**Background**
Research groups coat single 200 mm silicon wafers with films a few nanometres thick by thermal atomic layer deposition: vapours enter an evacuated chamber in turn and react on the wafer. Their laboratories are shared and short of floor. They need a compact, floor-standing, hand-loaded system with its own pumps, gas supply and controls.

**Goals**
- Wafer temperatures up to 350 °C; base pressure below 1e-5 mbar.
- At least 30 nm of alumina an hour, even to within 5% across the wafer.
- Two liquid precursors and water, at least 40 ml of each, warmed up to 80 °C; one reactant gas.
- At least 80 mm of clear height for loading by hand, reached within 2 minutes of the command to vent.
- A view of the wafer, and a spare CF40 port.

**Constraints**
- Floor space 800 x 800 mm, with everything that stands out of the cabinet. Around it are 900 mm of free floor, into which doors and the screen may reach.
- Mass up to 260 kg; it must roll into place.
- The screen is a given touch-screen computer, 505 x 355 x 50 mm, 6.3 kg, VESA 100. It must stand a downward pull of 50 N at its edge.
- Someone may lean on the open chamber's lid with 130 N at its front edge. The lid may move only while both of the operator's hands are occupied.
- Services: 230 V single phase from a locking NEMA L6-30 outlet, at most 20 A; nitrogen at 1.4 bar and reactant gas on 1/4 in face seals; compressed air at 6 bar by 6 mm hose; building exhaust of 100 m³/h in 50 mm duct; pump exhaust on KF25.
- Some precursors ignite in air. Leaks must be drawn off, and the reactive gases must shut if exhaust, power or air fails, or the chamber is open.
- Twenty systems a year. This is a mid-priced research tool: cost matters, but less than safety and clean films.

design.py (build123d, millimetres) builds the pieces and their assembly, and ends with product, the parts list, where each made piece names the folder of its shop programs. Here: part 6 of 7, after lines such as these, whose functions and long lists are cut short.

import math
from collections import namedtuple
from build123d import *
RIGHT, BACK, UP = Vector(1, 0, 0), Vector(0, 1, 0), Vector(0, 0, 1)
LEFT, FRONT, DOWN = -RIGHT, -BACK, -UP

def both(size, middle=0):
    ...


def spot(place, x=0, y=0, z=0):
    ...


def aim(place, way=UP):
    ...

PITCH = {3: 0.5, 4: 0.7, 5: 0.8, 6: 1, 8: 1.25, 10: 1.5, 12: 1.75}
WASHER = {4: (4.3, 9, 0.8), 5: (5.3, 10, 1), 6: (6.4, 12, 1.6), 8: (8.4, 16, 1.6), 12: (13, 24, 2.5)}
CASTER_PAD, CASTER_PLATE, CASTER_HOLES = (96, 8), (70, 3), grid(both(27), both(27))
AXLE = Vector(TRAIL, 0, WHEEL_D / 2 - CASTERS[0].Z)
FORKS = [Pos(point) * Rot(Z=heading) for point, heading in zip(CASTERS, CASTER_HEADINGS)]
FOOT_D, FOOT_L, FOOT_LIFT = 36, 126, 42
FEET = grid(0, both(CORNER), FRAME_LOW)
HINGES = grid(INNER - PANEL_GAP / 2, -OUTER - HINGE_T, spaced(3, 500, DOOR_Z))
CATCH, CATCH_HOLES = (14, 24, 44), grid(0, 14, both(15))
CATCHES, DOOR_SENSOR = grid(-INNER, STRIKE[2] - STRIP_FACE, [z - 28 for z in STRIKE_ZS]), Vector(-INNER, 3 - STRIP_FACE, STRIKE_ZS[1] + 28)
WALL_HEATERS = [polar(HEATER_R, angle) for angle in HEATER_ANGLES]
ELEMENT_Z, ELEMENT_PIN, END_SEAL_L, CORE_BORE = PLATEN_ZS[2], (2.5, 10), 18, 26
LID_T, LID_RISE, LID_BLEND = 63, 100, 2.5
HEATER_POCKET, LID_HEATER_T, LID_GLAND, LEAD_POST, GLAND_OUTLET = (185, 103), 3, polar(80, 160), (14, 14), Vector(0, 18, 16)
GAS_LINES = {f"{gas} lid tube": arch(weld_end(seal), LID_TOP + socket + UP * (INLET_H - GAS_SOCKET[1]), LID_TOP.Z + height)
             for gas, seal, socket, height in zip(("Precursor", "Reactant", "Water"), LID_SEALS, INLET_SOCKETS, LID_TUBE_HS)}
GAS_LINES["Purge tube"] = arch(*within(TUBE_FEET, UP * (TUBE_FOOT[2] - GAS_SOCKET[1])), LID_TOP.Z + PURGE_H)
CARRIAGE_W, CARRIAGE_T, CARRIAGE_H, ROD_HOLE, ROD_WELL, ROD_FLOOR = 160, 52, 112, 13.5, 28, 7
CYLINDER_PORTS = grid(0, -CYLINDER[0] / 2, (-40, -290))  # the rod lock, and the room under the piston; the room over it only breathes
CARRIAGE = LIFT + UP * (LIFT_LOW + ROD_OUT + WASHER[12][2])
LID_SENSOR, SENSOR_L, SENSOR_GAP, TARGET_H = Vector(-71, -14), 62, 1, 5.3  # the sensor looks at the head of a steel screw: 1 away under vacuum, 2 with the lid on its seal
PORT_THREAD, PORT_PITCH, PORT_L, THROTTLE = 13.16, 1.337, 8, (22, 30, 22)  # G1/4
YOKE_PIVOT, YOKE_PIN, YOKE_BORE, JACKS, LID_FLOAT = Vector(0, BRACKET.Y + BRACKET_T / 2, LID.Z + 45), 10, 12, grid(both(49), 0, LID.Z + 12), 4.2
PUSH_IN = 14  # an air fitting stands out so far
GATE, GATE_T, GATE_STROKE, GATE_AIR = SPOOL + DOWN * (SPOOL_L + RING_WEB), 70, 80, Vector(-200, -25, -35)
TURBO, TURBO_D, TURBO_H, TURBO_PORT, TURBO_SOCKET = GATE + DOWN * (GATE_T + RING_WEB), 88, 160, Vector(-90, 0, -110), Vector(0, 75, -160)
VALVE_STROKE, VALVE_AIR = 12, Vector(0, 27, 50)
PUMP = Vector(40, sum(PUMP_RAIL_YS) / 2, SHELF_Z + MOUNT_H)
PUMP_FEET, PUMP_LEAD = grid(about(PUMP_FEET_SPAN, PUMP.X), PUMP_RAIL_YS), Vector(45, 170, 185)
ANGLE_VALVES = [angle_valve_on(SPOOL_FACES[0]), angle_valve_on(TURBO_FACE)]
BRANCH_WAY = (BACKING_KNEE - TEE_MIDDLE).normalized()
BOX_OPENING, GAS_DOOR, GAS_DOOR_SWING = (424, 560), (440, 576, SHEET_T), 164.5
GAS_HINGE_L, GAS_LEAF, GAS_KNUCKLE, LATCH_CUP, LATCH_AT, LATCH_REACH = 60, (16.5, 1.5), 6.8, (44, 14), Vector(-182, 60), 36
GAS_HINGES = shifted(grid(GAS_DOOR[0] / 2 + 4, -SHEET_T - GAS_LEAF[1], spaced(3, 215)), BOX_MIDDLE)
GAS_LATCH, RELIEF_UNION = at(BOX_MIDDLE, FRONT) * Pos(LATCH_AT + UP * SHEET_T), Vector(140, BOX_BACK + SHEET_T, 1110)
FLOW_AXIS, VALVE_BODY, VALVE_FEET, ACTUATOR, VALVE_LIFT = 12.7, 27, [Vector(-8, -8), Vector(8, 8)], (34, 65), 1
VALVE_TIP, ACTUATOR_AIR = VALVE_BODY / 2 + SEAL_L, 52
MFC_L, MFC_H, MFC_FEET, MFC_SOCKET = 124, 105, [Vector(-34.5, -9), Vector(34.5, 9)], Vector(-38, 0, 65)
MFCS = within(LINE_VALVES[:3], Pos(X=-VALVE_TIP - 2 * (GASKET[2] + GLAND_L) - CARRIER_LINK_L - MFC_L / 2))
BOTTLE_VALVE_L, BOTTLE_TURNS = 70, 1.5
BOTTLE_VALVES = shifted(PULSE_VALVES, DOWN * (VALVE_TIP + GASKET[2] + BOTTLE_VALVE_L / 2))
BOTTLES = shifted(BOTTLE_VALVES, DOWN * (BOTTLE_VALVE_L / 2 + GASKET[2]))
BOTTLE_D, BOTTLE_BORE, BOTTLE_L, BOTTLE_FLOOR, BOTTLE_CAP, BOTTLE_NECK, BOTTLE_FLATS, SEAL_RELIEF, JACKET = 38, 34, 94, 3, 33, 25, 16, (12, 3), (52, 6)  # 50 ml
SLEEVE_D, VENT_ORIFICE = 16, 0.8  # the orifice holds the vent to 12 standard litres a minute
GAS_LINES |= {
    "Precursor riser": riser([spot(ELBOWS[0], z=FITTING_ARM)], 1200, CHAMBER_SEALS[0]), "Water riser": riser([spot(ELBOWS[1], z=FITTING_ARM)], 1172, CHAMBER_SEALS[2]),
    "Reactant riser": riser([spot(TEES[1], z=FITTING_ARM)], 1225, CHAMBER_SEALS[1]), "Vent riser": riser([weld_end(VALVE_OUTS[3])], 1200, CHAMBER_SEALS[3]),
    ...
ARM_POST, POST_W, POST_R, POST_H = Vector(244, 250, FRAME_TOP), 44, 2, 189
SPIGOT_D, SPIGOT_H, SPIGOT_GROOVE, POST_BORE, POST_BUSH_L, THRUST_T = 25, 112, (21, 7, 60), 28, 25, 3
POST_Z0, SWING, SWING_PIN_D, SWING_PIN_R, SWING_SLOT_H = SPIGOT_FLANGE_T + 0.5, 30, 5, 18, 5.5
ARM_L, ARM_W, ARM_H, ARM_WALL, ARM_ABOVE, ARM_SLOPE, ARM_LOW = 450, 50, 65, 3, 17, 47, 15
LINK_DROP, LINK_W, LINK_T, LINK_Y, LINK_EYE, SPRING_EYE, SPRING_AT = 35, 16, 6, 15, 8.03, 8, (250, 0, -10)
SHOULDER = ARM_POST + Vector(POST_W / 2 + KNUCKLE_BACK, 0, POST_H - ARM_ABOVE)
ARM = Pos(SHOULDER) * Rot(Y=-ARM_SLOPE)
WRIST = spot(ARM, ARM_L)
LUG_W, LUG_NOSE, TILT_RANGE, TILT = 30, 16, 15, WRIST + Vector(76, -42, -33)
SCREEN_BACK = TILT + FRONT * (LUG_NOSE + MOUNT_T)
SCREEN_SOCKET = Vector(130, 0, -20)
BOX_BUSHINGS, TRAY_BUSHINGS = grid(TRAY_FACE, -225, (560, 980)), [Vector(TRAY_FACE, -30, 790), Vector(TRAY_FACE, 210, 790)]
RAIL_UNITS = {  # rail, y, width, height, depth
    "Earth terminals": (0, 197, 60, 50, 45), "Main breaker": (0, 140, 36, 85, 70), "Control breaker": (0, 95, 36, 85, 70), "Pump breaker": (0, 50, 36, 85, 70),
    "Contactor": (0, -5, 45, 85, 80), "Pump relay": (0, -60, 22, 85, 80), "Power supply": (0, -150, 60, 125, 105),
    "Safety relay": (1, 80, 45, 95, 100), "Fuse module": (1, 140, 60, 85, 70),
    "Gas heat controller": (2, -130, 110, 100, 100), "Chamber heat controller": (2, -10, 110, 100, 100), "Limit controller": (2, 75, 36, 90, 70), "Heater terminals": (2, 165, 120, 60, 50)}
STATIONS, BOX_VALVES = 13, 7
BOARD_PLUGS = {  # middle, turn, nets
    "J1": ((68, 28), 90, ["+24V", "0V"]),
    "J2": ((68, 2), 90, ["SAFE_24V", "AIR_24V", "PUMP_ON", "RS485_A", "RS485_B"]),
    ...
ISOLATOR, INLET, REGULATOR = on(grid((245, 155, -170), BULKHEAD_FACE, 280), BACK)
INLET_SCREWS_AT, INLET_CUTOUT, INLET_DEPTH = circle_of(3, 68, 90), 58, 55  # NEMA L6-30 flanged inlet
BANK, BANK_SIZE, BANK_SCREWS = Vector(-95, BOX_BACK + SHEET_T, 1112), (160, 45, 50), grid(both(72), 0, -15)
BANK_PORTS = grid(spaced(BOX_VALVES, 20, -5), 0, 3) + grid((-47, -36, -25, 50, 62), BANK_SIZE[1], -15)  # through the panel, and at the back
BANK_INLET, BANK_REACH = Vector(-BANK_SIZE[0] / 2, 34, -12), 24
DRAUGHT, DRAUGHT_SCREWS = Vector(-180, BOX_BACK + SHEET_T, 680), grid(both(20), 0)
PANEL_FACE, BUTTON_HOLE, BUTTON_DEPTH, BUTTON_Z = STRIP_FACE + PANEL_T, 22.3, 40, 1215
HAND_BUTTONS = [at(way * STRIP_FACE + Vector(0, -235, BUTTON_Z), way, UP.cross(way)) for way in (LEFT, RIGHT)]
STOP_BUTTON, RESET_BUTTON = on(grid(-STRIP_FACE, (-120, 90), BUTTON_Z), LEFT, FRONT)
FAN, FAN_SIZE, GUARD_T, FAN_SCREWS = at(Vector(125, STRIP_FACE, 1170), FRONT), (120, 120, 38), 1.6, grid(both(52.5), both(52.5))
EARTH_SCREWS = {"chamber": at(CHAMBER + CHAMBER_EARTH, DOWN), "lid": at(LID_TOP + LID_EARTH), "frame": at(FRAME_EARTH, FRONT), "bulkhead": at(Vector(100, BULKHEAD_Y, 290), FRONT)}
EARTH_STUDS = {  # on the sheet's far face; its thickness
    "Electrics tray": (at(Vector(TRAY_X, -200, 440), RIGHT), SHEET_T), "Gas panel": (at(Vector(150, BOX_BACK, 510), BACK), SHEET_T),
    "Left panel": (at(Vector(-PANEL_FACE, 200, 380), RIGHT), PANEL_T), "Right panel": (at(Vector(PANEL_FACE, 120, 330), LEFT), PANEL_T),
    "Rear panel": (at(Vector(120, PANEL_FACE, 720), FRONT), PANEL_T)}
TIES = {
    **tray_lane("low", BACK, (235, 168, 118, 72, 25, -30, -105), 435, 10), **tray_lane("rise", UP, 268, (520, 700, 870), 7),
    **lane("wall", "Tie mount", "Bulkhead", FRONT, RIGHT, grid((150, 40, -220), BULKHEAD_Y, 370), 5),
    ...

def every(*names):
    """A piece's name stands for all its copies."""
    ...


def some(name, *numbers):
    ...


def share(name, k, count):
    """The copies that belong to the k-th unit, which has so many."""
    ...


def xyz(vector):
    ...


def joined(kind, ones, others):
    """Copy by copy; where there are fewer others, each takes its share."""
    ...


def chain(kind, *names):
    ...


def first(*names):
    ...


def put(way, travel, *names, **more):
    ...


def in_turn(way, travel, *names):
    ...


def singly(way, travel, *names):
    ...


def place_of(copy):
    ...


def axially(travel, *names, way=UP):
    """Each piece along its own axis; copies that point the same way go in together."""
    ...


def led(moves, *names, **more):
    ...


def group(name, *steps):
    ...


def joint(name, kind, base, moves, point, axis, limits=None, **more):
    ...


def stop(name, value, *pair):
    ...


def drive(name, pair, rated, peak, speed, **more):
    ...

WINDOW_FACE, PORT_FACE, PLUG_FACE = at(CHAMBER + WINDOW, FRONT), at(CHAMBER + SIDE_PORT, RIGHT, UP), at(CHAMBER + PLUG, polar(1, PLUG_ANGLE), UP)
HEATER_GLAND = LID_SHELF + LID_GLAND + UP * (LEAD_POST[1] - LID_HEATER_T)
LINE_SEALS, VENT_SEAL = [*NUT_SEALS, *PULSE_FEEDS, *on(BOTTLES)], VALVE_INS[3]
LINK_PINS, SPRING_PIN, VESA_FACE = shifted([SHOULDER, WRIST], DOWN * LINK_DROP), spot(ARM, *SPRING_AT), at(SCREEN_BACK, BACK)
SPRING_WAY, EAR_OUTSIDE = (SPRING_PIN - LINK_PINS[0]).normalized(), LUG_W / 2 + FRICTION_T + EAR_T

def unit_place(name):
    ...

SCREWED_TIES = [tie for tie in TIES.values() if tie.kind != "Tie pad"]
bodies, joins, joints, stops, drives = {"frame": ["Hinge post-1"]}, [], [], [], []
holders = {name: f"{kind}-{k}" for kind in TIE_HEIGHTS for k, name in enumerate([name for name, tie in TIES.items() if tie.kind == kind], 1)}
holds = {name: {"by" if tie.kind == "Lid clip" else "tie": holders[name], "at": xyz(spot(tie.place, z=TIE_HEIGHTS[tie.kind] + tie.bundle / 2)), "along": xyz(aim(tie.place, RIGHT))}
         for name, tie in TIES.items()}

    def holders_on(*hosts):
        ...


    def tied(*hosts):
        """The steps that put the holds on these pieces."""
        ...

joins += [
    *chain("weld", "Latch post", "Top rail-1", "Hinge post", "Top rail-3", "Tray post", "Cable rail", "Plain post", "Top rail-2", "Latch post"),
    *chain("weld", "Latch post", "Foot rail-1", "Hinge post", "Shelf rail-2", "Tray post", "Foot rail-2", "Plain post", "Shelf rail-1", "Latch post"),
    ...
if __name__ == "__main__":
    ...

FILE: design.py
    bodies["door"] = every("Door", "Door leaf", "Hinge plate", "Door screw", "Door handle", "Handle screw", "Strike plate")
    joints.append(joint("door", "hinge", "frame", "door", HINGES[1], UP, (0, 180), holds_by=["Catch-2", "Strike plate-2"]))
    stops += [stop("door", 0, "Strike plate-2", "Catch-2"), stop("door", 180, "Door leaf-2", "Post leaf-2")]
    for k, fork in enumerate(FORKS, 1):
        bodies |= {f"fork {k}": some("Caster fork", k), f"wheel {k}": some("Caster wheel", k)}
        joints += [joint(f"swivel {k}", "hinge", "frame", f"fork {k}", spot(fork, z=-14), UP), joint(f"wheel {k}", "hinge", f"fork {k}", f"wheel {k}", spot(fork, *AXLE), aim(fork, BACK))]
    for k, point in enumerate(FEET, 1):
        bodies[f"foot {k}"] = [f"Levelling foot-{k}", f"Foot nut-{k}"]
        joints.append(joint(f"foot {k}", "screw", "frame", f"foot {k}", point, DOWN, (0, 360 * FOOT_LIFT / PITCH[10]), pitch=PITCH[10]))
    frame_steps = [
        first("Hinge post"), *in_turn(LEFT, 60, ["Top rail-1", "Foot rail-1"], "Latch post"),
        *in_turn(BACK, 60, ["Top rail-2", "Top rail-3", "Shelf rail"], ["Tray post", "Plain post"], ["Cable rail", "Foot rail-2", "Cross rail-3"]),
        put(DOWN, 60, "Pump rail"), *in_turn(UP, 60, ["Cross rail-1", "Cross rail-2", "Post cap"], "Gusset"), put(DOWN, 30, "Lift pad", "Caster pad", "Weld nut"),
        *axially(60, "Panel strip", "Button tab"), put(DOWN, 30, "Caster plate", "Caster fork", "Caster wheel"),
        *[led([DOWN * 11, hole * 1.5, DOWN * 100], *every("Caster screw")[k::4]) for k, hole in enumerate(CASTER_HOLES)],
        led([UP * 60, LEFT * 700], "Shelf"), *axially(40, *holders_on("Shelf", "Cable rail", "Top rail-2", *every("Cross rail"))),
        *in_turn(UP, 60, "Shelf screw", "Load plate", "Deck screw", "Deck skin", ["Rail liner", "Slot trim"]),
        *in_turn(RIGHT, 30, ["Catch", "Door sensor"], "Catch screw"), put(DOWN, 80, *holders_on("Load plate"))]
    door_steps = [
        group("door", first("Door"), put(FRONT, 20, "Door leaf", "Post leaf", "Door handle"), put(BACK, 20, "Hinge plate", "Strike plate", "Handle screw"), put(FRONT, 30, "Door screw")),
        put(FRONT, 60, "@door"), put(FRONT, 30, "Hinge screw"), *in_turn(DOWN, 70, "Foot nut", "Levelling foot")]

    # ---------------------------------------------------------------- chamber and lid
    fittings, lid_tubes = every("Chamber connector", "Port plug", "Lid connector"), ["Precursor lid tube", "Reactant lid tube", "Water lid tube"]
    joins += [
        *chain("braze", "Platen stem", "Platen base", "Platen core", "Platen top", "Platen element", "Platen core"), *joined("crimp", "Element terminal", "Platen element"),
        *joined("press", "Platen pin", "Platen core"), *joined("rests", "Wafer", "Platen top"),
        *joined("snap", "Lid seal", "Chamber"), *joined("press", ["Seal keeper", "Lid pin", "Window seal"], "Chamber"), *joined("snap", "Rim seal", "Seal keeper"),
        *joined("press", ["Stem seal", "Port seal", "Inlet seal", "Foot seal", "Boss seal"], ["Platen stem", "Port flange", "Inlet block", "Tube foot", *fittings]),
        *joined("weld", "Lid nut", lid_tubes), *joined("weld", lid_tubes, "Inlet block"), *joined("weld", "Tube foot", "Purge tube")]
    bodies["lid"] = every("Lid", "Showerhead", "Showerhead screw", "Lid heater", "Heater gland", "Heater cover", "Cover screw", "Lid thermocouple", "Lid thermostat", "Inlet block", "Inlet seal",
                          "Inlet screw", "Lid connector", *some("Boss seal", 6, 7, 8), "Lid gasket", "Lid nut", *lid_tubes, "Purge tube", "Tube foot", "Foot seal", "Foot screw")
    chamber_steps = [
        *[group(f"fitting {k}", first(fitting), *axially(20, f"Boss seal-{k}")) for k, fitting in enumerate(fittings, 1)],
        group("side port", first("Port flange"), put(LEFT, 20, "Port seal")),
        group("platen", first("Platen core"), put(UP, 30, "Platen pin"), *in_turn(DOWN, 30, "Platen base", "Platen stem"), *in_turn(UP, 180, "Platen element", "Platen top"),
              *in_turn(DOWN, 80, "Element terminal", "Stem seal")),
        group("chamber", first("Chamber"), *in_turn(UP, 220, ["Seal keeper", "Lid pin", "Distributor standoff"], "Distributor", "Distributor screw", "@platen"),
              *in_turn(DOWN, 160, "Probe clamp", "Stem screw", ["Platen probe", "Limit probe", "Wall heater", "Wall thermocouple", "Wall thermostat"], *[f"@fitting {k}" for k in range(1, 5)]),
              *in_turn(FRONT, 40, "Window seal", "Window", "Window cushion", "Window retainer", "Window screw"),
              *in_turn(RIGHT, 60, "@side port", "Copper gasket", "Port blank", "Port bolt"),
              put(aim(PLUG_FACE), 30, "@fitting 5"), *axially(30, "Heater screw", "Test nipple"), put(UP, 20, "Lid seal", "Rim seal")),
        put(UP, 30, "Chamber insulator"), put(UP, 80, "@chamber"), put(DOWN, 40, "Chamber washer"), led([DOWN * 90, FRONT * 500], "Chamber bolt"),
        *in_turn(UP, 200, "Chamber guard", "Guard screw")]
    lid_steps = [
        group("inlet", first("Inlet block"), put(UP, 40, *lid_tubes), put(DOWN, 40, "Lid nut", "Inlet seal")),
        group("purge loop", first("Purge tube"), *in_turn(DOWN, 20, "Tube foot", "Foot seal")),
        group("lid", first("Lid"), *in_turn(DOWN, 30, "Showerhead", "Showerhead screw"),
              *in_turn(UP, 60, "Lid heater", "Heater cover", ["Cover screw", "Heater gland"], *[f"@fitting {k}" for k in range(6, 9)], ["Lid thermocouple", "Lid thermostat", "Lid gasket"], "@inlet", "@purge loop"),
              *singly(UP, 20, "Inlet screw"), put(UP, 14, "Foot screw"), *tied("Lid"))]

    # ---------------------------------------------------------------- lid lift
    # Air only raises the lid; it comes down by its weight, 260 N with the carriage. Either way it moves only while both hand buttons are held,
    # and the speed controller passes 7 standard litres a minute, which is 30 mm/s.
    joins += [*joined("press", "Yoke bush", "Lid yoke"), *joined("press", "Carriage dowel", "Carriage"), *joined("snap", "Circlip", "Carriage")]
    bodies["lid"] += every("Lid pad", "Lid yoke", "Lid washer", "Lid bolt", "Yoke bush")
    bodies["carriage"] = every("Lift bracket", "Yoke pivot", "Jack screw", "Jack nut", "Carriage", "Carriage bolt", "Carriage dowel", "Ball bushing", "Lantern ring", "Circlip",
                               "Grease nipple", "Rod washer", "Rod nut", "Sensor target", "Lift piston")
    joints += [joint("lid lift", "slide", "frame", "carriage", CARRIAGE + UP * CARRIAGE_H / 2, UP, (-LID_RISE, 0)),
               joint("lid float", "hinge", "carriage", "lid", YOKE_PIVOT, LEFT, (0, LID_FLOAT))]
    stops += [stop("lid lift", 0, "Lift piston", "Lift cylinder"), stop("lid lift", -LID_RISE, "Lid", "Chamber"),
              stop("lid float", 0, "Lid yoke", "Jack screw-1"), stop("lid float", LID_FLOAT, "Lid yoke", "Lift bracket")]
    drives.append(drive("lid lift", ["Lift cylinder", "Lift piston"], 580, 690, 30, brake=True))
    lowered = dict.fromkeys(every("Carriage", "Ball bushing", "Lantern ring", "Circlip", "Grease nipple", "Rod washer", "Rod nut", "Sensor target", "Lift piston"), xyz(DOWN * LID_RISE))
    lift_steps = [
        group("carriage", first("Carriage"), put(DOWN, 20, *some("Circlip", 1, 2)),
              *in_turn(UP, 110, some("Ball bushing", 1, 2), "Lantern ring", some("Ball bushing", 3, 4), some("Circlip", 3, 4)), *axially(20, "Grease nipple", "Sensor target")),
        group("lift", first("Lift foot"), put(UP, 30, "Guide rod"), put(DOWN, 70, *some("Guide screw", 1, 2), "Lid sensor"), put(DOWN, 200, "Lift cylinder", "Lift piston"),
              *in_turn(UP, 300, ["Cylinder screw", "Rod washer-1", "Sensor nut"], "@carriage", "Rod washer-2", "Rod nut", "Lift head", some("Guide screw", 3, 4)),
              *in_turn(BACK, 30, "Lift back", "Back screw"), put(FRONT, 20, "Speed controller"), *tied("Lift cylinder")),
        led([DOWN * 20, BACK * 200], "@lift"), led([DOWN * 50, BACK * 200], "Lift bolt", aside=lowered),
        group("bracket", first("Lift bracket"), *tied("Lift bracket")), put(UP, 380, "@bracket"), put(FRONT, 40, "Carriage dowel", "Carriage bolt"),
        group("yoke", first("Lid yoke"), *axially(20, "Yoke bush")),
        group("hung lid", first("@lid"), *in_turn(BACK, 60, "Lid pad", "@yoke", "Lid washer", "Lid bolt")),
        put(FRONT, 450, "@hung lid"), *axially(40, "Yoke pivot"), *in_turn(BACK, 40, "Jack screw", "Jack nut")]

    # ---------------------------------------------------------------- pump stack and foreline
    def kf_ring(*numbers):
        return some("KF25 ring", *numbers) + some("KF25 seal", *numbers)

    def kf_clamp(*numbers, size=25):
        return [step for k in numbers for jaw, way in (("clamp", BACK), ("clamp jaw", FRONT)) for step in axially(28, f"KF{size} {jaw}-{k}", way=way)]

    kf25_pairs = [("KF25 stub-1", "Angle valve-1"), ("Angle valve-1", "Foreline trap"), ("Foreline trap", "KF25 stub-2"), ("Turbo pump", "Angle valve-2"), ("Angle valve-2", "Bellows-1"),
                  ("Bellows-1", "KF25 stub-4"), ("Foreline tee", "KF25 stub-3"), ("Foreline tee", "KF25 stub-5"), ("Bellows-2", "Foreline tee"), ("Vane pump", "Bellows-2"),
                  ("Vane pump", "Mist filter"), ("Mist filter", "Exhaust hose"), ("Exhaust hose", "Exhaust nipple")]
    gauges = ["Process gauge", "Vacuum gauge", "Relief valve"]
    joins += [
        *joined("weld", ["Spool flange", "KF16 stub", "KF25 stub-1"], "Spool tube"), *joined("weld", some("KF25 stub", 2, 3, 4, 5), ["Roughing pipe", "Backing pipe"]),
        *[clamped for side in zip(*kf25_pairs) for clamped in joined("clamp", "KF25 clamp", side)], *joined("clamp", "KF16 clamp", "KF16 stub"), *joined("clamp", "KF16 clamp", gauges),
        *joined("rests", "Drip tray", "Shelf")]
    bodies |= {"gate": ["Gate-1"], "turbo rotor": ["Turbo rotor-1"], "roughing poppet": ["Poppet-1"], "foreline poppet": ["Poppet-2"]}
    joints += [joint("gate valve", "slide", "frame", "gate", GATE + DOWN * GATE_T / 2, LEFT, (0, GATE_STROKE)), joint("turbo", "hinge", "frame", "turbo rotor", TURBO + DOWN * 130, UP)]
    stops += [stop("gate valve", end, "Gate", "Gate valve") for end in (0, GATE_STROKE)]
    drives += [drive("gate valve", ["Gate valve", "Gate"], 370, 440, 80), drive("turbo", ["Turbo pump", "Turbo rotor"], 0.01, 0.02, 540000)]
    for k, name in enumerate(("roughing", "foreline"), 1):
        pair = [f"Angle valve-{k}", f"Poppet-{k}"]
        joints.append(joint(f"{name} valve", "slide", "frame", f"{name} poppet", ANGLE_VALVES[k - 1].position, UP, (0, VALVE_STROKE)))
        stops += [stop(f"{name} valve", end, *pair) for end in (0, VALVE_STROKE)]
        drives.append(drive(f"{name} valve", pair, 340, 400, 60))
    vacuum_steps = [
        group("spool", first("Spool tube"), *axially(30, "Spool flange", "KF16 stub", "KF25 stub-1", way=DOWN)),
        group("pump head", first("@spool"), *axially(20, ["KF16 ring", "KF16 seal"], gauges, kf_ring(1)), *kf_clamp(1, 2, 3, size=16),
              put(FRONT, 30, "Angle valve-1", "Poppet-1"), *kf_clamp(1), put(UP, 20, "ISO ring-1", "ISO seal-1")),
        led([DOWN * 420, LEFT * 600], "@pump head"), *singly(DOWN, 130, *share("Flange bolt", 1, 4)),
        put(DOWN, 20, "ISO ring-2", "ISO seal-2"), led([DOWN * 20, LEFT * 600], "Gate valve", "Gate"), *singly(UP, 32, *share("Flange bolt", 2, 4)),
        *in_turn(DOWN, 32, ["ISO ring-3", "ISO seal-3"], ["Turbo pump", "Turbo rotor"]), *singly(DOWN, 32, *share("Flange bolt", 3, 4)),
        *in_turn(LEFT, 30, kf_ring(4), ["Angle valve-2", "Poppet-2"]), *kf_clamp(4), *in_turn(DOWN, 30, kf_ring(2, 5), ["Foreline trap", "Bellows-1"]), *kf_clamp(2, 5),
        group("roughing line", first("Roughing pipe"), *axially(20, some("KF25 stub", 2, 3), way=DOWN)),
        group("backing line", first("Backing pipe"), *axially(20, some("KF25 stub", 4, 5), way=DOWN)),
        group("foreline", first("Foreline tee"), *axially(20, kf_ring(7, 8)), put(UP, 30, "@roughing line"), put(BRANCH_WAY, 30, "@backing line"), *kf_clamp(7, 8)),
        put(DOWN, 30, *kf_ring(3, 6)), led([DOWN * 30, FRONT * 450], "@foreline"), *kf_clamp(3, 6),
        put(UP, 30, "Rubber mount", "Drip tray"), led([UP * 10, FRONT * 600], "Vane pump"), put(UP, 30, "Pump screw"),
        put(DOWN, 20, *kf_ring(9)), put(UP, 20, *kf_ring(10)), put(FRONT, 60, "Bellows-2"), *kf_clamp(9, 10),
        *in_turn(UP, 10, kf_ring(11), "Mist filter"), *kf_clamp(11), *in_turn(BACK, 30, kf_ring(12), "Exhaust hose"), *kf_clamp(12), put(BACK, 20, *kf_ring(13)),
        put(RIGHT, 20, "Foreline stay"), put(LEFT, 35, "Stay cap"), *singly(LEFT, 35, "Stay cap screw")]

    # ---------------------------------------------------------------- gas box
    def nuts(*numbers):
        return some("Line nut", *numbers)

    def gaskets(*numbers):
        """By the number of their joint, as the nuts."""
        names = every("Line gasket")
        names.insert(LINE_SEALS.index(VENT_SEAL), "Orifice gasket-1")
        return [names[k - 1] for k in numbers]

    def from_below(*names):
        return led([DOWN * 16, FRONT * 200], *names)

    joins += [
        *joined("weld", "Spacer pad", "Gas panel"), *joined("weld", "Duct", "Duct flange"), *joined("weld", "Bottle cap", "Bottle cup"), *joined("press", "Bottle jacket", "Bottle cup"),
        *joined("clamp", "Jacket shell", "Bottle valve"),
        *chain("weld", *nuts(1), "Precursor riser", "Weld elbow-1", *nuts(21)), *chain("weld", *nuts(3), "Water riser", "Weld elbow-2", *nuts(23)),
        *chain("weld", *nuts(6), "Carrier tube", "Weld elbow-3", *nuts(25)), *chain("weld", *nuts(7), "Weld tee-1", "Water carrier", "Weld elbow-4", *nuts(26)),
        *chain("weld", *nuts(5), "Weld tee-2", "Reactant riser", *nuts(2)), *joined("weld", "Weld tee", "Sweep tube"),
        *joined("weld", nuts(22, 24, 4, 8, 9, 13, 10, 14, 11, 15, 16, 19, 17, 18), ["Valve link", "Vent riser", "Carrier link", "Reactant supply", "Manifold"]),
        *chain("weld", *nuts(12), "Vent link", "Manifold", "Nitrogen supply", *nuts(20))]
    gas_valves = dict(zip(("first precursor", "second precursor", "water", "reactant", "first carrier", "second carrier", "vent"),
                          zip(every("Pulse valve", "Line valve"), every("Pulse stem", "Line stem"))))
    for name, pair in gas_valves.items():
        bodies[f"{name} stem"] = [pair[1]]
        joints.append(joint(f"{name} valve", "slide", "frame", f"{name} stem", spot(place_of(pair[0]), z=30), aim(place_of(pair[0])), (0, VALVE_LIFT)))
        stops += [stop(f"{name} valve", end, *pair) for end in (0, VALVE_LIFT)]
        drives.append(drive(f"{name} valve", pair, 200, 250, 66))
    for k, point in enumerate(BOTTLE_VALVES, 1):
        bodies[f"knob {k}"] = some("Bottle knob", k)
        joints.append(joint(f"bottle valve {k}", "screw", "frame", f"knob {k}", point + FRONT * 22, FRONT, (0, 360 * BOTTLE_TURNS), pitch=1))
    gas_steps = [
        *[group(tube.lower(), first(tube), *axially(20, nuts(*ends), way=DOWN)) for tube, ends in
          (("Valve link", (22, 24)), ("Vent riser", (4, 8)), ("Reactant supply", (16, 19)), *[(f"Carrier link-{k}", (8 + k, 12 + k)) for k in (1, 2, 3)])],
        *[group(tube.lower(), first(tube), *axially(20, f"Weld elbow-{k}", nuts(*ends), way=DOWN))
          for k, (tube, ends) in enumerate((("Precursor riser", (1, 21)), ("Water riser", (3, 23)), ("Carrier tube", (6, 25))), 1)],
        group("swept lines", first("Sweep tube"), *axially(20, "Weld tee", way=LEFT), *in_turn(UP, 20, ["Water carrier", "Reactant riser"], "Weld elbow-4"), *axially(20, nuts(2, 5, 7, 26), way=DOWN)),
        *[group(f"pulse valve {k}", first(f"Pulse valve-{k}", f"Pulse stem-{k}"), *in_turn(BACK, 20, f"Valve plate-{k}", share("Pulse screw", k, 2)), *axially(10, gaskets(20 + k, 23 + k, 26 + k)))
          for k in (1, 2, 3)],
        group("heated lines", first("Valve block"), put(UP, 50, "Block heater"), put(RIGHT, 40, "Block thermocouple", "Block thermostat"),
              *in_turn(FRONT, 40, "Block set screw", "@pulse valve 3", "@pulse valve 2"), put(RIGHT, 15, "@swept lines"), *in_turn(LEFT, 15, "@valve link", "@pulse valve 1"), put(FRONT, 30, "Valve plate screw"),
              *[led([way * 13, out * 300], name) for way, out, name in ((LEFT, FRONT, "@precursor riser"), (LEFT, UP, "@water riser"), (RIGHT, FRONT, "@carrier tube"))],
              {"put": every("Precursor sleeve", "Water sleeve"), "in_place": "wound"}),
        group("manifold", first("Manifold"), put(UP, 20, "Vent link"), put(LEFT, 20, "Nitrogen supply"), *axially(20, nuts(12, 17, 18, 20), way=DOWN)),
        *[group(f"line valve {k}", first(f"Line valve-{k}", f"Line stem-{k}"), *axially(10, gaskets(4 + k, 8 + k))) for k in (1, 2, 3, 4)],
        *[group(f"flow controller {k}", first(f"Flow controller-{k}"), *axially(10, gaskets(12 + k, 15 + k))) for k in (1, 2, 3)],
        *[group(f"bottle {k}", first(f"Bottle cup-{k}"), *in_turn(UP, 30, f"Bottle cap-{k}", gaskets(29 + k), [f"Bottle valve-{k}", f"Bottle knob-{k}"]),
                put(DOWN, 100, f"Bottle jacket-{k}")) for k in (1, 2, 3)],
        group("gas panel", first("Gas panel"), put(FRONT, 20, "Spacer pad"), *axially(20, "Relief union", "Relief nut"), *tied("Gas panel"),
              *[led([FRONT * 10, UP * 400], name) for name in ("@heated lines", "@vent riser")],
              put(BACK, 20, "Block screw"), *[from_below(f"@line valve {k}") for k in (1, 2, 3, 4)], *[from_below(f"@{unit}{k}") for unit in ("carrier link-", "flow controller ") for k in (1, 2, 3)],
              *[led([DOWN * 16, FRONT * 500], name) for name in ("@reactant supply", "@manifold")], put(BACK, 20, "Valve screw", *some("Sheet screw", 8, 9)),
              put(BACK, 30, "Solenoid bank", "Draught switch"), put(FRONT, 120, "Bank screw")),
        *singly(DOWN, 70, *gaskets(1, 2, 3, 4)), led([DOWN * 30, FRONT * 130, DOWN * 26, FRONT * 520], "@gas panel"), put(FRONT, 40, *some("Shim", 4, 5, 6)),
        *axially(35, "Box screw", some("Sheet screw", 1, 2, 3)),
        *[from_below(f"@bottle {k}") for k in (1, 2, 3)], *[led([way * 18, FRONT * 200], *every("Jacket shell")[k::2]) for k, way in enumerate((RIGHT, LEFT))],
        group("duct", first("Duct flange"), put(BACK, 20, "Duct")), led([BACK * 20, DOWN * 20, BACK * 500], "@duct"), *singly(BACK, 20, "Duct screw")]
    # The gas door opens by hand, and the hood stays; with it open, the draught switch drops the gas valves.
    joins += [*joined("weld", "Hood leaf", "Gas hood"), *joined("weld", ["Gas door leaf", "Latch cup"], "Gas door")]

    bodies |= {"gas door": every("Gas door", "Gas door leaf", "Latch cup"), "latch cam": every("Latch cam")}
    joints += [joint("gas door", "hinge", "frame", "gas door", GAS_HINGES[1], UP, (0, GAS_DOOR_SWING), after={"door": 180, "gas latch": 90}, holds_by=every("Latch cam", "Gas hood")),
               joint("gas latch", "hinge", "gas door", "latch cam", spot(GAS_LATCH, z=1.5 - LATCH_CUP[1]), BACK, (0, 90), holds_by=every("Latch cam", "Latch cup"))]
    stops += [stop("gas door", 0, "Gas door", "Gas hood"), stop("gas door", GAS_DOOR_SWING, "Gas door", "Hinge plate-2"), *[stop("gas latch", end, "Latch cam", "Latch cup") for end in (0, 90)]]
    hood_steps = [
        group("gas door", first("Gas door"), put(FRONT, 20, "Gas door leaf", "Hood leaf"), put(BACK, 20, "Latch cup", "Latch cam")),
        group("hood", first("Gas hood"), led([RIGHT * 8, FRONT * 40], "@gas door")), *in_turn(FRONT, 170, "@hood", some("Sheet screw", 4, 5, 6, 7))]

    # ---------------------------------------------------------------- screen and its arm
    # The gas spring gives 25 to 36 N m from the top of the travel to its foot, the weights ask 24 to 34, and the washers hold 6.
    joins += [*joined("press", "Swing pin", "Spigot"), *joined("press", "Post bush", "Arm post"), *joined("press", "Spring pin", "Arm"), *joined("press", "Tilt bush", "Arm head"),
              *[fit for name in ("Pivot bush", "Link pin") for fit in joined("press", name, ["Knuckle", "Arm head"])]]
    bodies |= {"post": every("Arm post", "Post bush", "Thrust pad", "Friction screw", "Knuckle", "Knuckle bolt", "Pivot bush-1", "Link pin-1", *some("Pivot washer", 1, 2)),
               "arm": every("Arm", "Spring pin", *some("Pivot bolt", 1, 2), *some("Pivot nut", 1, 2)), "link": ["Arm link-1"], "strut tube": ["Strut tube-1"], "strut rod": ["Strut rod-1"],
               "head": every("Arm head", "Pivot bush-2", "Link pin-2", "Tilt bush", "Tilt washer", *some("Pivot washer", 3, 4)),
               "screen": every("Screen mount", "Computer", "Display", "Screen foot", "VESA screw", "Pivot bolt-3", "Pivot nut-3")}
    joints += [joint("arm swing", "hinge", "frame", "post", ARM_POST + UP * SPIGOT_GROOVE[2], UP, both(SWING), holds_by=["Friction screw-1", "Spigot-1"]),
               joint("arm height", "hinge", "post", "arm", SHOULDER, FRONT, (ARM_LOW - ARM_SLOPE, 0), holds_by=["Pivot washer-1", "Arm-1"]),
               joint("wrist", "hinge", "arm", "head", WRIST, FRONT), joint("link", "hinge", "post", "link", LINK_PINS[0] + BACK * LINK_Y, FRONT),
               joint("strut eye", "hinge", "arm", "strut tube", SPRING_PIN, FRONT), joint("strut", "slide", "strut tube", "strut rod", LINK_PINS[0] + SPRING_WAY * 120, SPRING_WAY),
               joint("screen tilt", "hinge", "head", "screen", TILT, LEFT, (0, TILT_RANGE), holds_by=["Tilt washer-1", "Screen mount-1"])]
    loops = [{"between": ["link", "head"], "at": xyz(LINK_PINS[1] + BACK * LINK_Y), "axis": xyz(FRONT)}, {"between": ["strut rod", "post"], "at": xyz(LINK_PINS[0]), "axis": xyz(FRONT)}]
    stops += [*[stop("arm swing", end, "Arm post", pin) for end in both(SWING) for pin in every("Swing pin")], *[stop("arm height", end, "Arm", "Knuckle") for end in (ARM_LOW - ARM_SLOPE, 0)],
              *[stop("screen tilt", end, "Screen mount", "Arm head") for end in (0, TILT_RANGE)]]
    arm_steps = [
        *in_turn(UP, 30, "Spigot", ["Spigot screw", "Swing pin"]),
        group("head", first("Arm head"), put(BACK, 50, "Pivot bush-2"), put(RIGHT, 40, "Tilt bush"), *axially(10, some("Pivot washer", 3, 4), "Tilt washer")),
        group("arm", first("Knuckle"), put(BACK, 50, "Pivot bush-1"), *axially(10, some("Pivot washer", 1, 2)), *in_turn(RIGHT, 40, "Arm link", ["Strut tube", "Strut rod"]), put(BACK, 50, "Link pin-1"),
              put(aim(ARM, RIGHT), 520, "Arm"), put(aim(ARM, RIGHT), 90, "@head"), put(FRONT, 70, *some("Pivot bolt", 1, 2)), put(BACK, 60, "Link pin-2", "Spring pin", *some("Pivot nut", 1, 2))),
        group("post", first("Arm post"), *in_turn(DOWN, 120, "Thrust pad", "Post bush-2", "Post bush-1")),
        put(UP, 120, "@post"), put(BACK, 20, "Friction screw"), put(RIGHT, 30, "@arm"), put(LEFT, 50, "Knuckle bolt"), *tied("Arm"),
        put(FRONT, 40, "Screen mount"), put(RIGHT, 70, "Pivot bolt-3"), put(LEFT, 15, "Pivot nut-3"), put(FRONT, 30, "Computer", "Display", "Screen foot"), put(BACK, 14, "VESA screw")]

    # ---------------------------------------------------------------- panels, electrics and air
    rails = ["Long rail-1", "Short rail-1", "Long rail-2"]
    joins += [*[[f"{name}-1", rails[rail], "snap"] for name, (rail, *_) in RAIL_UNITS.items()], *joined("press", "Board standoff", "Electrics tray"),
              *joined("snap", ["Box grommet", "Tray grommet"], ["Gas panel", "Electrics tray"]), *joined("press", "Earth stud", list(EARTH_STUDS))]
    bodies["lid"] += ["Earth washer-2", "Earth screw-2"]
    bodies["impeller"] = ["Impeller-1"]
    joints.append(joint("fan", "hinge", "frame", "impeller", spot(FAN, z=14), FRONT))
    drives.append(drive("fan", ["Fan", "Impeller"], 0.01, 0.02, 15000))

    def earth_stud(k):
        return [*axially(15, f"Earth stud-{k}", way=DOWN), *axially(15, f"Earth washer-{len(EARTH_SCREWS) + k}", f"Earth nut-{k}")]

    earth_steps = axially(100, *some("Earth washer", 1, 2, 3), *some("Earth screw", 1, 2, 3))
    tray_steps = [
        group("tray", first("Electrics tray"), put(LEFT, 15, "Board standoff"), *earth_stud(1), *tied("Electrics tray"),
              *in_turn(RIGHT, 30, [*rails, "Tray grommet", "Interface board"], ["Rail screw", "Board screw"], list(RAIL_UNITS))),
        put(RIGHT, 140, "@tray"), put(RIGHT, 40, *some("Shim", 1, 2, 3)), *axially(15, "Tray screw", "Stay screw")]
    bulkhead_steps = [
        put(RIGHT, 20, "Box grommet"), *earth_stud(2),
        group("bulkhead", first("Bulkhead"), *tied("Bulkhead"), put(BACK, 60, "Isolator", "Mains inlet", "Gas union"), put(FRONT, 60, "Air regulator", "Exhaust nipple", "Union nut"),
              put(BACK, 15, "Service screw", "Nipple screw"), put(FRONT, 10, *gaskets(19, 20), "Earth washer-4"), put(FRONT, 15, "Earth screw-4")),
        put(BACK, 100, "@bulkhead"), put(BACK, 15, "Bulkhead screw"),
        led([UP * 60, LEFT * 400], "KF25 clamp-13"), kf_clamp(13)[1], *axially(50, ["Hand button", "Reset button", "Stop button"]), *axially(40, "Button nut")]
    panel_steps = [
        group("left panel", first("Left panel"), *earth_stud(3)), group("right panel", first("Right panel"), *earth_stud(4)),
        group("rear panel", first("Rear panel"), *earth_stud(5), put(FRONT, 20, "Fan", "Impeller"), *axially(15, "Fan guard", "Fan screw")),
        put(LEFT, 50, "@left panel"), put(RIGHT, 50, "@right panel"), put(BACK, 50, "@rear panel"), *axially(15, "Panel screw")]

    # ---------------------------------------------------------------- wiring
    # Supplies: mains 230 V 16.7 A (17.9 A at 253 V) from the 30 A inlet, through the isolator and the 20 A main breaker; 24 V 12 A from the power supply; air at 5.5 bar from the regulator.
    # Mains: vane pump 2.6 A by the pump breaker and relay; all heaters, 12.7 A, by the contactor, which the limit controller drops. The side panels' earth wires let them stand on the floor.
    # Stop button: one output of the safety relay feeds the contactor, the pump relay and all solenoids, the other the turbo pump.
    # Chamber heat: platen 5.2 A, wall 3.9 A, lid 1.7 A from the chamber's controller, wall and lid through their cut-outs, the lid by sheathed cables; five thermocouples.
    # Gas heat: valve block 0.7 A, three jackets 0.3 A and two sleeves 0.2 A each, from the gas box's controller; five thermocouples.
    # Control: board (4 A fuse), safety relay, controllers and fan (2 A); coils of contactor and pump relay; RS485. Field: computer (4 A), turbo (6.3 A), stop and reset buttons.
    # Signals: thirteen solenoids, the chain of lid, draught, door and vacuum interlocks, two hand buttons, two gauges, the turbo's start and ready lines. Flow: three flow controllers.
    # Air: from the solenoid bank to seven gas valves, gate, roughing and foreline valves, lift cylinder and rod lock. Relief line: from the relief valve into the gas box.
    carriers = {"Lid": "lid", "Lift bracket": "carriage", "Arm": "arm"}
    for copy, tie in [*[(holders[name], tie) for name, tie in TIES.items()], *zip(every("Tie screw"), SCREWED_TIES)]:
        if tie.host in carriers:
            bodies[carriers[tie.host]].append(copy)
        if tie.kind == "Tie pad":
            joins += joined("glue", copy, tie.host)


    def end(copy, by, point, out, row=None, **more):
        return {"on": every(copy)[0], "by": by, "at": xyz(point), "out": xyz(out), **({"row": xyz(row)} if row else {}), **more}

    def terminal(unit, way, y=0, pitch=5, x=25):
        """A row of screw terminals on the upper or lower face of a unit on a rail."""
        return end(unit, "ferrule", unit_place(unit).position + Vector(x, y) + way * RAIL_UNITS[unit][3] / 2, way, BACK, pitch=pitch)

    def plug(ref):
        return {"board": "Interface board-1", "ref": ref, "keyed": "coding pins"}

    def earth(name, out):
        if name in EARTH_SCREWS:
            copy, place = f"Earth screw-{list(EARTH_SCREWS).index(name) + 1}", EARTH_SCREWS[name]
        else:
            copy, place = f"Earth stud-{list(EARTH_STUDS).index(name) + 1}", EARTH_STUDS[name][0] * Pos(Z=EARTH_STUDS[name][1])
        return end(copy, "ring M5", spot(place, z=WASHER[5][2]), out, aim(place))

    def probe_lead(copy, length=42):
        return end(copy, "lead", spot(place_of(copy), z=length), aim(place_of(copy)))

    def breakout(point, along):
        return {"at": xyz(point), "along": xyz(along)}

    def colour(net):
        families = {"PE": "green-yellow", "L": "brown", "N": "blue", "0V": "black", "+24V": "red", "K+": "green", "K-": "white"}
        return families.get(net.split("_")[0], "red" if net.endswith("24V") else "grey")

    def pins(nets, *starts):
        """Each net with its pin at each end; they follow one another from the pin that is named, or from the first."""
        firsts = [(start + ".1").split(".")[:2] for start in starts]
        return [(net, *[f"{name}.{int(pin) + k}" for name, pin in firsts]) for k, net in enumerate(nets.split())]

    def wires(nets, size, amps, *ends):
        return [[*wire, f"{size} {colour(wire[0])}", amps] for pair in zip(ends, ends[1:]) for wire in pins(nets, *pair)]

    def cable(kind, d, nets, amps, a, b):
        return {"kind": kind, "d": d, "from": a.split(".")[0], "to": b.split(".")[0], "cores": [[net, p.split(".")[1], q.split(".")[1], colour(net), amps] for net, p, q in pins(nets, a, b)]}

    def thermocouple(zone, a, b):
        return cable("2x0.22 screened PTFE flex thermocouple cable", 2.6, f"K+_{zone} K-_{zone}", 0.01, a, b)

    def run(text):
        """Ends and holds in turn, with the free lengths and the points x,y,z between them; after a colon, the cover."""
        via, _, cover = text.partition(": ")
        steps = [word if word[0].isalpha() else [int(size) for size in word.split(",")] if "," in word else int(word) for word in via.split()]
        return {"via": steps, "cover": cover} if cover else steps

    def harness(name, ends, runs, *looms, cables=(), **breakouts):
        words = " ".join(runs).replace(":", " ").split()
        return {"name": name, "after": "VESA screw-1", "ends": ends, "holds": {**{hold: holds[hold] for hold in holds if hold in words}, **breakouts},
                "runs": [run(text) for text in runs], "wires": sum(looms, []), "cables": list(cables)}

    harnesses = [harness(
        "Mains",
        {"inlet": end("Mains inlet", "ferrule", spot(INLET, z=-INLET_DEPTH), FRONT, RIGHT, pitch=10), "switch_in": end("Isolator", "ferrule", spot(ISOLATOR, z=-55), FRONT, RIGHT, pitch=12),
         "switch_out": end("Isolator", "ferrule", spot(ISOLATOR, 0, -20, -35), UP, RIGHT, pitch=12), "earth_in": terminal("Earth terminals", DOWN, 14), "earth_out": terminal("Earth terminals", DOWN, -16),
         "main_in": terminal("Main breaker", DOWN, pitch=18), "control_out": terminal("Control breaker", DOWN, pitch=18), "pump_out": terminal("Pump breaker", DOWN, pitch=18),
         "contactor_out": terminal("Contactor", DOWN, pitch=18), "relay": terminal("Pump relay", DOWN), "supply_in": terminal("Power supply", DOWN),
         "heat_in": terminal("Heater terminals", DOWN, 40), "motor": end("Vane pump", "lead", PUMP + PUMP_LEAD, RIGHT), "pe_bulkhead": earth("bulkhead", UP), "pe_frame": earth("frame", LEFT),
         "pe_tray": earth("Electrics tray", BACK), "pe_gas": earth("Gas panel", DOWN), "pe_left": earth("Left panel", DOWN), "pe_right": earth("Right panel", UP), "pe_rear": earth("Rear panel", DOWN)},
        ["inlet 120 switch_in", "inlet 200 140,215,340 115,275,375 wall1", "switch_out 160 low1", "low1 70 low2 52 low3 48 low4 49 low5 57 low6 80 low7 80 supply_in", "low7 90 pe_tray",
         "low7 240 215,-140,395 185,-150,380 150,-160,430 pe_gas", "low1 105 earth_in", "low2 100 earth_out", "low2 85 main_in", "low4 85 control_out", "low5 85 pump_out", "low5 90 contactor_out", "low6 90 relay",
         "low5 230 222,55,400 190,100,373 motor: sleeve", "low1 105 rise1 190 rise2 180 rise3 135 heat_in", "low1 135 pe_frame", "low1 140 212,275,390 wall1 115 wall2 270 wall3 430 -260,262,300 -288,235,215 pe_left", "wall1 100 pe_bulkhead",
         "wall1 270 sill1 190 pe_rear", "low3 450 260,190,400 285,215,330 295,175,400 pe_right"],
        wires("L_IN N_IN", "4 mm2", 17.9, "inlet", "switch_in"), wires("L_ON N_ON", "4 mm2", 17.9, "switch_out", "main_in"), wires("L_HEAT N_HEAT", "4 mm2", 14, "contactor_out", "heat_in"),
        wires("L_CONTROL N_CONTROL", "1 mm2", 1.4, "control_out", "supply_in"), wires("L_PUMP N_PUMP", "1.5 mm2", 2.6, "pump_out", "relay"), wires("L_MOTOR N_MOTOR", "1.5 mm2", 2.6, "relay.3", "motor"),
        *[wires("PE", "4 mm2", 0, f"earth_in.{k}", far) for k, far in enumerate(("inlet.3", "heat_in.3"), 1)],
        *[wires("PE", "2.5 mm2", 0, f"earth_in.{k}", far) for k, far in enumerate(("pe_frame", "pe_bulkhead", "pe_left", "pe_rear"), 3)],
        *[wires("PE", "2.5 mm2", 0, f"earth_out.{k}", far) for k, far in enumerate(("motor.3", "supply_in.3", "pe_tray", "pe_gas", "pe_right"), 1)])]
    harnesses.append(harness(
        "Breaker links", {f"top_{unit.split()[0].lower()}": terminal(unit, UP, pitch=18) for unit in ("Main breaker", "Control breaker", "Pump breaker", "Contactor")},
        ["top_main 65 top_control 65 top_pump 75 top_contactor"], wires("L N", "4 mm2", 17.9, "top_main", "top_control", "top_pump", "top_contactor")))
    harnesses.append(harness(
        "Control",
        {"supply_out": terminal("Power supply", UP), "fuses_in": terminal("Fuse module", DOWN, 20), "fuses_out": terminal("Fuse module", DOWN, -5), "safety": terminal("Safety relay", DOWN),
         "pump_coil": terminal("Pump relay", UP), "coil": terminal("Contactor", UP, -8, x=55), "power": plug("J1"), "bus": plug("J2"), "gas_control": terminal("Gas heat controller", DOWN, 20),
         "chamber_control": terminal("Chamber heat controller", DOWN, -28), "limit": terminal("Limit controller", DOWN, 10)},
        ["supply_out 90 mid1 75 mid2 85 mid3 64 mid4 90 fuses_in", "mid4 80 fuses_out", "mid3 75 safety", "mid2 95 pump_coil", "mid2 115 coil", "mid2 135 step1 140 high2 70 high1 85 gas_control",
         "high2 80 chamber_control", "step1 140 high3 85 limit", "high2 160 250,-55,870 power", "high2 235 275,-55,865 275,-95,800 bus: ties"],
        wires("+24V 0V", "2.5 mm2", 10, "supply_out", "fuses_in"), wires("+24V 0V", "0.75 mm2", 1.5, "fuses_out", "power"),
        wires("+24V 0V", "0.5 mm2", 0.8, "fuses_out.3", "safety", "limit", "chamber_control", "gas_control"), wires("SAFE_24V", "0.5 mm2", 0.8, "bus", "safety.3", "limit.3"),
        wires("HEAT_ON", "0.5 mm2", 0.2, "limit.4", "coil"), wires("0V", "0.5 mm2", 0.2, "coil.2", "fuses_out.5"), wires("MIRROR_OUT MIRROR_BACK", "0.5 mm2", 0.05, "safety.4", "coil.3"),
        wires("AIR_24V PUMP_ON", "0.5 mm2", 0.05, "bus.2", "pump_coil"), wires("RS485_A RS485_B", "0.25 mm2", 0.05, "bus.4", "chamber_control.3", "gas_control.3", "fuses_out.6")))
    harnesses.append(harness(
        "Field",
        {"screen_feed": terminal("Fuse module", UP, -15), "feeds": terminal("Fuse module", UP, 12), "stop_inputs": terminal("Safety relay", UP),
         "turbo": end("Turbo pump", "M12 power", TURBO + TURBO_SOCKET + LEFT * 12, DOWN, RIGHT), "fan": end("Fan", "lead", spot(FAN, 52, 38, FAN_SIZE[2]), FRONT),
         "computer": end("Computer", "M12 4", SCREEN_BACK + SCREEN_SOCKET, BACK, RIGHT, fitted_in_place=True), "stop": end("Stop button", "ferrule", spot(STOP_BUTTON, z=-BUTTON_DEPTH), RIGHT, BACK, pitch=4),
         "reset": end("Reset button", "ferrule", spot(RESET_BUTTON, z=-BUTTON_DEPTH), RIGHT, BACK, pitch=4)},
        ["screen_feed 100 field1", "feeds 80 field1", "stop_inputs 140 field1", "field1 210 235,235,865 255,225,815 225,210,790 behind: ties", "behind 230 90,140,790 turbo: sleeve",
         "behind 150 150,225,830 rear1 240 rear2 150 fan: ties", "rear2 515 215,275,1210 250,310,1280 250,310,1350 320,305,1430 arm1 141 arm2 141 arm3 330 700,310,1810 790,280,1780 computer",
         "rear2 230 165,265,1250 aft1 165 aft2 165 aft3 125 -280,275,1280 side1 115 side2 190 side3 110 stop: ties", "side2 105 reset"],
        wires("+24V", "1.5 mm2", 4.6, "feeds", "stop_inputs.7"), wires("TURBO_24V", "1.5 mm2", 4.6, "stop_inputs.8", "turbo"), wires("0V", "1.5 mm2", 4.6, "feeds.2", "turbo.2"),
        wires("+24V 0V", "0.5 mm2", 0.2, "feeds.3", "fan"), wires("STOP1_OUT STOP1_BACK STOP2_OUT STOP2_BACK", "0.5 mm2", 0.05, "stop_inputs", "stop"),
        wires("RESET_OUT RESET_BACK", "0.5 mm2", 0.05, "stop_inputs.5", "reset"),
        cables=[cable("4x0.5 twisted pair cable", 5.8, "+24V 0V RS485_A RS485_B", 2.5, "screen_feed", "computer")], behind=breakout(TRAY_BUSHINGS[1] + LEFT * 20, LEFT)))
    heaters, zones = range(1, len(WALL_HEATERS) + 1), ("platen", "wall", "lid", "cover")
    harnesses.append(harness(
        "Chamber heat",
        {"links": terminal("Heater terminals", UP, -50), "strip": terminal("Heater terminals", UP, 8), "gas_feed": terminal("Gas heat controller", UP, 25),
         "outputs": terminal("Chamber heat controller", UP, 15), "inputs": terminal("Chamber heat controller", UP, -25, 3.5), "limit_input": terminal("Limit controller", UP, -10),
         **{f"element{k}": probe_lead(f"Element terminal-{k}", END_SEAL_L) for k in (1, 2)}, "pe_chamber": earth("chamber", FRONT), "pe_lid": earth("lid", LEFT),
         **{f"heater{k}": end(f"Wall heater-{k}", "lead", place_of(f"Wall heater-{k}").position, DOWN) for k in heaters}, "ring": end("Heater gland", "lead", HEATER_GLAND + GLAND_OUTLET, BACK),
         "wall_cut": probe_lead("Wall thermostat-1"), "lid_cut": probe_lead("Lid thermostat-1"), "k_platen": probe_lead("Platen probe-1", 30), "k_limit": probe_lead("Limit probe-1", 30),
         "k_wall": probe_lead("Wall thermocouple-1"), "k_lid": probe_lead("Lid thermocouple-1"), "k_cover": probe_lead("Lid thermocouple-2")},
        ["gas_feed 80 top1 110 top2 75 top3 75 trunk1 220 right1 145 right2 190 225,-120,1280 beam1 115 beam2 85 beam3 115 beam4 195 -230,-120,1280 left1 105 left2 120 -215,125,1318 loop1: ties", "links 90 top3", "strip 105 trunk1",
         "outputs 75 top2", "inputs 105 top2", "limit_input 85 top3", "right1 200 150,70,1295 heater2", "right1 290 140,125,1285 30,125,1270 k_wall", "right2 85 heater1", "beam1 115 heater6", "beam2 100 wall_cut",
         "beam2 130 element1", "beam2 160 12,-50,1270 element2", "beam2 135 k_limit", "beam2 140 k_platen", "beam3 120 -72,-182,1276 heater5", "beam3 125 -55,-115,1290 pe_chamber", "beam4 145 heater4", "left2 190 heater3",
         "loop1 450 -200,160,1130 -135,152,1065 -70,145,1130 lift1 110 lift2 110 lift3 110 lift4 270 -105,145,1610 -95,135,1690 lid1: grey braid",
         "lid1 120 ring", "lid1 105 k_lid", "lid1 150 k_cover", "lid1 205 lid_cut", "lid1 60 pe_lid"],
        wires("L_HEAT", "2.5 mm2", 12, "links", "outputs"), wires("L_HEAT N_HEAT", "2.5 mm2", 2, "links.2", "gas_feed"),
        wires("L_PLATEN", "1 mm2 PTFE", 5.2, "outputs.2", "element1"), wires("N_HEAT", "1 mm2 PTFE", 5.2, "element2", "strip"),
        wires("L_WALL", "0.75 mm2 PTFE", 3.9, "outputs.3", "wall_cut"), wires("L_WALL_SAFE", "0.75 mm2 PTFE", 3.9, "wall_cut.2", "strip.2"),
        *[wires("L_WALL_SAFE N_HEAT", "0.5 mm2 PTFE", 0.65, f"strip.{1 + 2 * k}", f"heater{k}") for k in heaters],
        wires("L_LID", "0.75 mm2 PTFE", 1.7, "outputs.4", "strip.15"), wires("PE", "1.5 mm2 PTFE", 0, "strip.19", "pe_chamber"), wires("PE", "1.5 mm2 PTFE", 0, "strip.20", "pe_lid"),
        cables=[*[cable("2x0.75 sheathed PTFE flex cable 600 V", 4.9, nets, 1.7, *ends) for nets, *ends in (("L_LID L_LID_SAFE", "strip.15", "lid_cut"), ("L_LID_SAFE N_HEAT", "strip.17", "ring"))],
                thermocouple("LIMIT", "limit_input", "k_limit"), *[thermocouple(zone.upper(), f"inputs.{1 + 2 * k}", f"k_{zone}") for k, zone in enumerate(zones)]]))
    warmers = ("jacket1", "jacket2", "jacket3", "tape1", "tape2")
    harnesses.append(harness(
        "Gas heat",
        {"zones": terminal("Gas heat controller", DOWN, -25, 3.5), "sensors": terminal("Gas heat controller", DOWN, -25, 3.5, 60),
         **{f"cartridge{k}": end(f"Block heater-{k}", "lead", place_of(f"Block heater-{k}").position, UP) for k in (1, 2)},
         "block_cut": probe_lead("Block thermostat-1"), "k_block": probe_lead("Block thermocouple-1"),
         **{f"jacket{k}": end(f"Bottle jacket-{k}", "lead", point + DOWN * (BOTTLE_L + JACKET[1]), DOWN) for k, point in enumerate(BOTTLES, 1)},
         **{f"tape{k}": end(f"{gas} sleeve", "lead", GAS_LINES[f"{gas} riser"][0] + Vector(SLEEVE_D / 2, 0, 65), RIGHT) for k, gas in enumerate(("Precursor", "Water"), 1)}},
        ["zones 205 240,-190,915 250,-222,960 225,-225,980 inside: ties", "sensors 230 275,-190,915 275,-222,965 235,-225,980 inside: ties", "inside 120 hot1 95 hot2 90 bottles1 135 bottles2 75 bottles3 110 jacket1",
         "bottles2 85 jacket2", "bottles1 85 jacket3", "inside 85 k_block", "inside 100 block_cut", "inside 155 135,-205,1055 sleeves1 145 sleeves2 140 sleeves3 85 -215,-185,1080 tape1",
         "sleeves1 125 25,-184,1080 tape2", "sleeves2 110 cartridge1", "sleeves1 105 cartridge2"],
        wires("L_BLOCK", "0.5 mm2 PTFE", 0.7, "zones", "block_cut"), wires("L_BLOCK_SAFE", "0.5 mm2 PTFE", 0.7, "block_cut.2", "zones.2"),
        *[wires("L_BLOCK_SAFE N_HEAT", "0.5 mm2 PTFE", 0.35, f"zones.{pin}", f"cartridge{k}") for k, pin in enumerate((2, 14), 1)],
        *[wires(f"L_ZONE{min(k, 3) + 2} N_HEAT", "0.5 mm2 PTFE", 0.3, f"zones.{4 + 2 * k}", name) for k, name in enumerate(warmers)],
        cables=[thermocouple(f"ZONE{k + 1}", f"sensors.{1 + 2 * k}", far) for k, far in enumerate(("k_block", *[f"{name}.3" for name in warmers[:4]]))],
        inside=breakout(BOX_BUSHINGS[1] + LEFT * 20, LEFT)))
    harnesses.append(harness(
        "Flow", {"flows": plug("J5"), **{f"mfc{k}": end(f"Flow controller-{k}", "D-sub 9", spot(mfc, *MFC_SOCKET), DOWN, BACK, keyed="by length") for k, mfc in enumerate(MFCS, 1)}},
        ["flows 185 275,-250,780 240,-258,730 flow1 210 245,-245,620 240,-228,565 under", "under 145 120,-245,540 mfc3", "under 170 floor1 180 floor2 170 mfc1", "floor1 145 mfc2"],
        cables=[cable("4x0.14 screened cable", 4.4, f"AUX_24V 0V SET{k} FLOW{k}", 0.2, f"flows.{4 * k - 3}", f"mfc{k}") for k in (1, 2, 3)], under=breakout(BOX_BUSHINGS[0] + LEFT * 20, LEFT)))
    harnesses.append(harness(
        "Signals",
        {"coils": plug("J3"), "hands": plug("J4"), "chain": plug("J6"), "pressure": plug("J7"), "vacuum": plug("J8"), "start": plug("J9"),
         "bank": end("Solenoid bank", "D-sub 25", BANK + Vector(0, 25, -BANK_SIZE[2] / 2), DOWN, RIGHT), "draught": end("Draught switch", "spade 6.3", DRAUGHT + BACK * 36, BACK, RIGHT, pitch=12),
         "lid_shut": probe_lead("Lid sensor-1", SENSOR_L), "door_shut": end("Door sensor", "lead", DOOR_SENSOR + Vector(CATCH[0] / 2, CATCH[1]), BACK),
         **{f"button{k}": end(f"Hand button-{k}", "ferrule", spot(button, z=-BUTTON_DEPTH), -aim(button), BACK, pitch=4) for k, button in enumerate(HAND_BUTTONS, 1)},
         "process": end("Process gauge", "M12 8", spot(place_of("Process gauge-1"), z=60) + FRONT * 32, FRONT, UP),
         "wide": end("Vacuum gauge", "M8 4", spot(place_of("Vacuum gauge-1"), z=42) + FRONT * 25, FRONT, UP), "drive": end("Turbo pump", "M8 4", TURBO + TURBO_SOCKET + RIGHT * 15, DOWN, RIGHT)},
        ["coils 215 290,-110,735 290,-45,775 gather", "hands 260 290,-150,745 285,-50,785 gather", "chain 285 290,-190,770 290,-60,790 gather: ties", "pressure 255 285,-150,835 285,-55,800 gather",
         "vacuum 230 290,-120,835 285,-45,800 gather", "start 170 280,-100,830 gather", "gather 45 spread", "hands 255 260,-235,740 250,-262,820 hand1 230 hand2 190 button2: ties",
         "spread 235 135,-70,820 105,-150,872 back1 98 back2 95 back3 90 back4 95 door1 185 door2 140 button1: ties", "door2 195 -264,-180,1168 -268,-225,1182 -272,-265,1215 door_shut", "back2 210 bank", "back3 260 -180,-110,790 draught",
         "back1 115 head1 155 head2 190 process", "spread 220 150,-60,840 gauge1 180 gauge2 145 wide", "spread 150 150,0,810 pump1 125 drive", "pump1 305 140,200,880 ram1 130 lid_shut"],
        wires("AIR_24V LEFT_HAND", "0.34 mm2", 0.1, "hands", "button1"), wires("LEFT_HAND LIFT_24V AIR_24V RIGHT_HAND", "0.34 mm2", 0.1, "hands.3", "button2"),
        wires("AUX_24V 0V LID_SHUT", "0.34 mm2", 0.05, "chain", "lid_shut"), wires("LID_SHUT DRAUGHT", "0.34 mm2", 0.05, "chain.4", "draught"),
        wires("DRAUGHT DOOR_SHUT", "0.34 mm2", 0.05, "chain.6", "door_shut"), wires("TURBO_ON TURBO_READY", "0.34 mm2", 0.01, "start", "drive"),
        cables=[cable(kind, d, " ".join(BOARD_PLUGS[ref][2]), 0.3, a, b) for kind, d, ref, a, b in (
            ("16x0.14 cable", 6.8, "J3", "coils", "bank"), ("6x0.14 screened cable", 5, "J7", "pressure", "process"), ("4x0.14 screened cable", 4.4, "J8", "vacuum", "wide"))],
        gather=breakout(TRAY_BUSHINGS[0] + RIGHT * 25, LEFT), spread=breakout(TRAY_BUSHINGS[0] + LEFT * 20, LEFT)))

    def hose(name, d, start, finish, way, material="PU"):
        a, *_, b = way.split()
        return harness(f"{name} air", {a: start, b: finish}, [way], cables=[{"kind": f"{material} hose {d}", "d": d, "from": a, "to": b}])

    def air_port(copy, point, way, stands=PUSH_IN):
        return end(copy, "fitting", spot(place_of(copy), *(point + way * stands)), aim(place_of(copy), way))

    outlets = [air_port("Solenoid bank-1", port, *((FRONT, BANK_REACH) if k < BOX_VALVES else (BACK, PUSH_IN))) for k, port in enumerate(BANK_PORTS)]
    actuators = {name: air_port(pair[0], UP * ACTUATOR_AIR, FRONT if "Pulse" in pair[0] else RIGHT, ACTUATOR[0] / 2 + PUSH_IN) for name, pair in gas_valves.items()}
    actuators |= {"lift": air_port("Speed controller-1", FRONT * THROTTLE[1], FRONT), "rod lock": air_port("Lift cylinder-1", CYLINDER_PORTS[0], FRONT), "gate": air_port("Gate valve-1", GATE_AIR, FRONT),
                  "roughing": air_port("Angle valve-1", VALVE_AIR, BACK), "foreline": air_port("Angle valve-2", VALVE_AIR, BACK)}
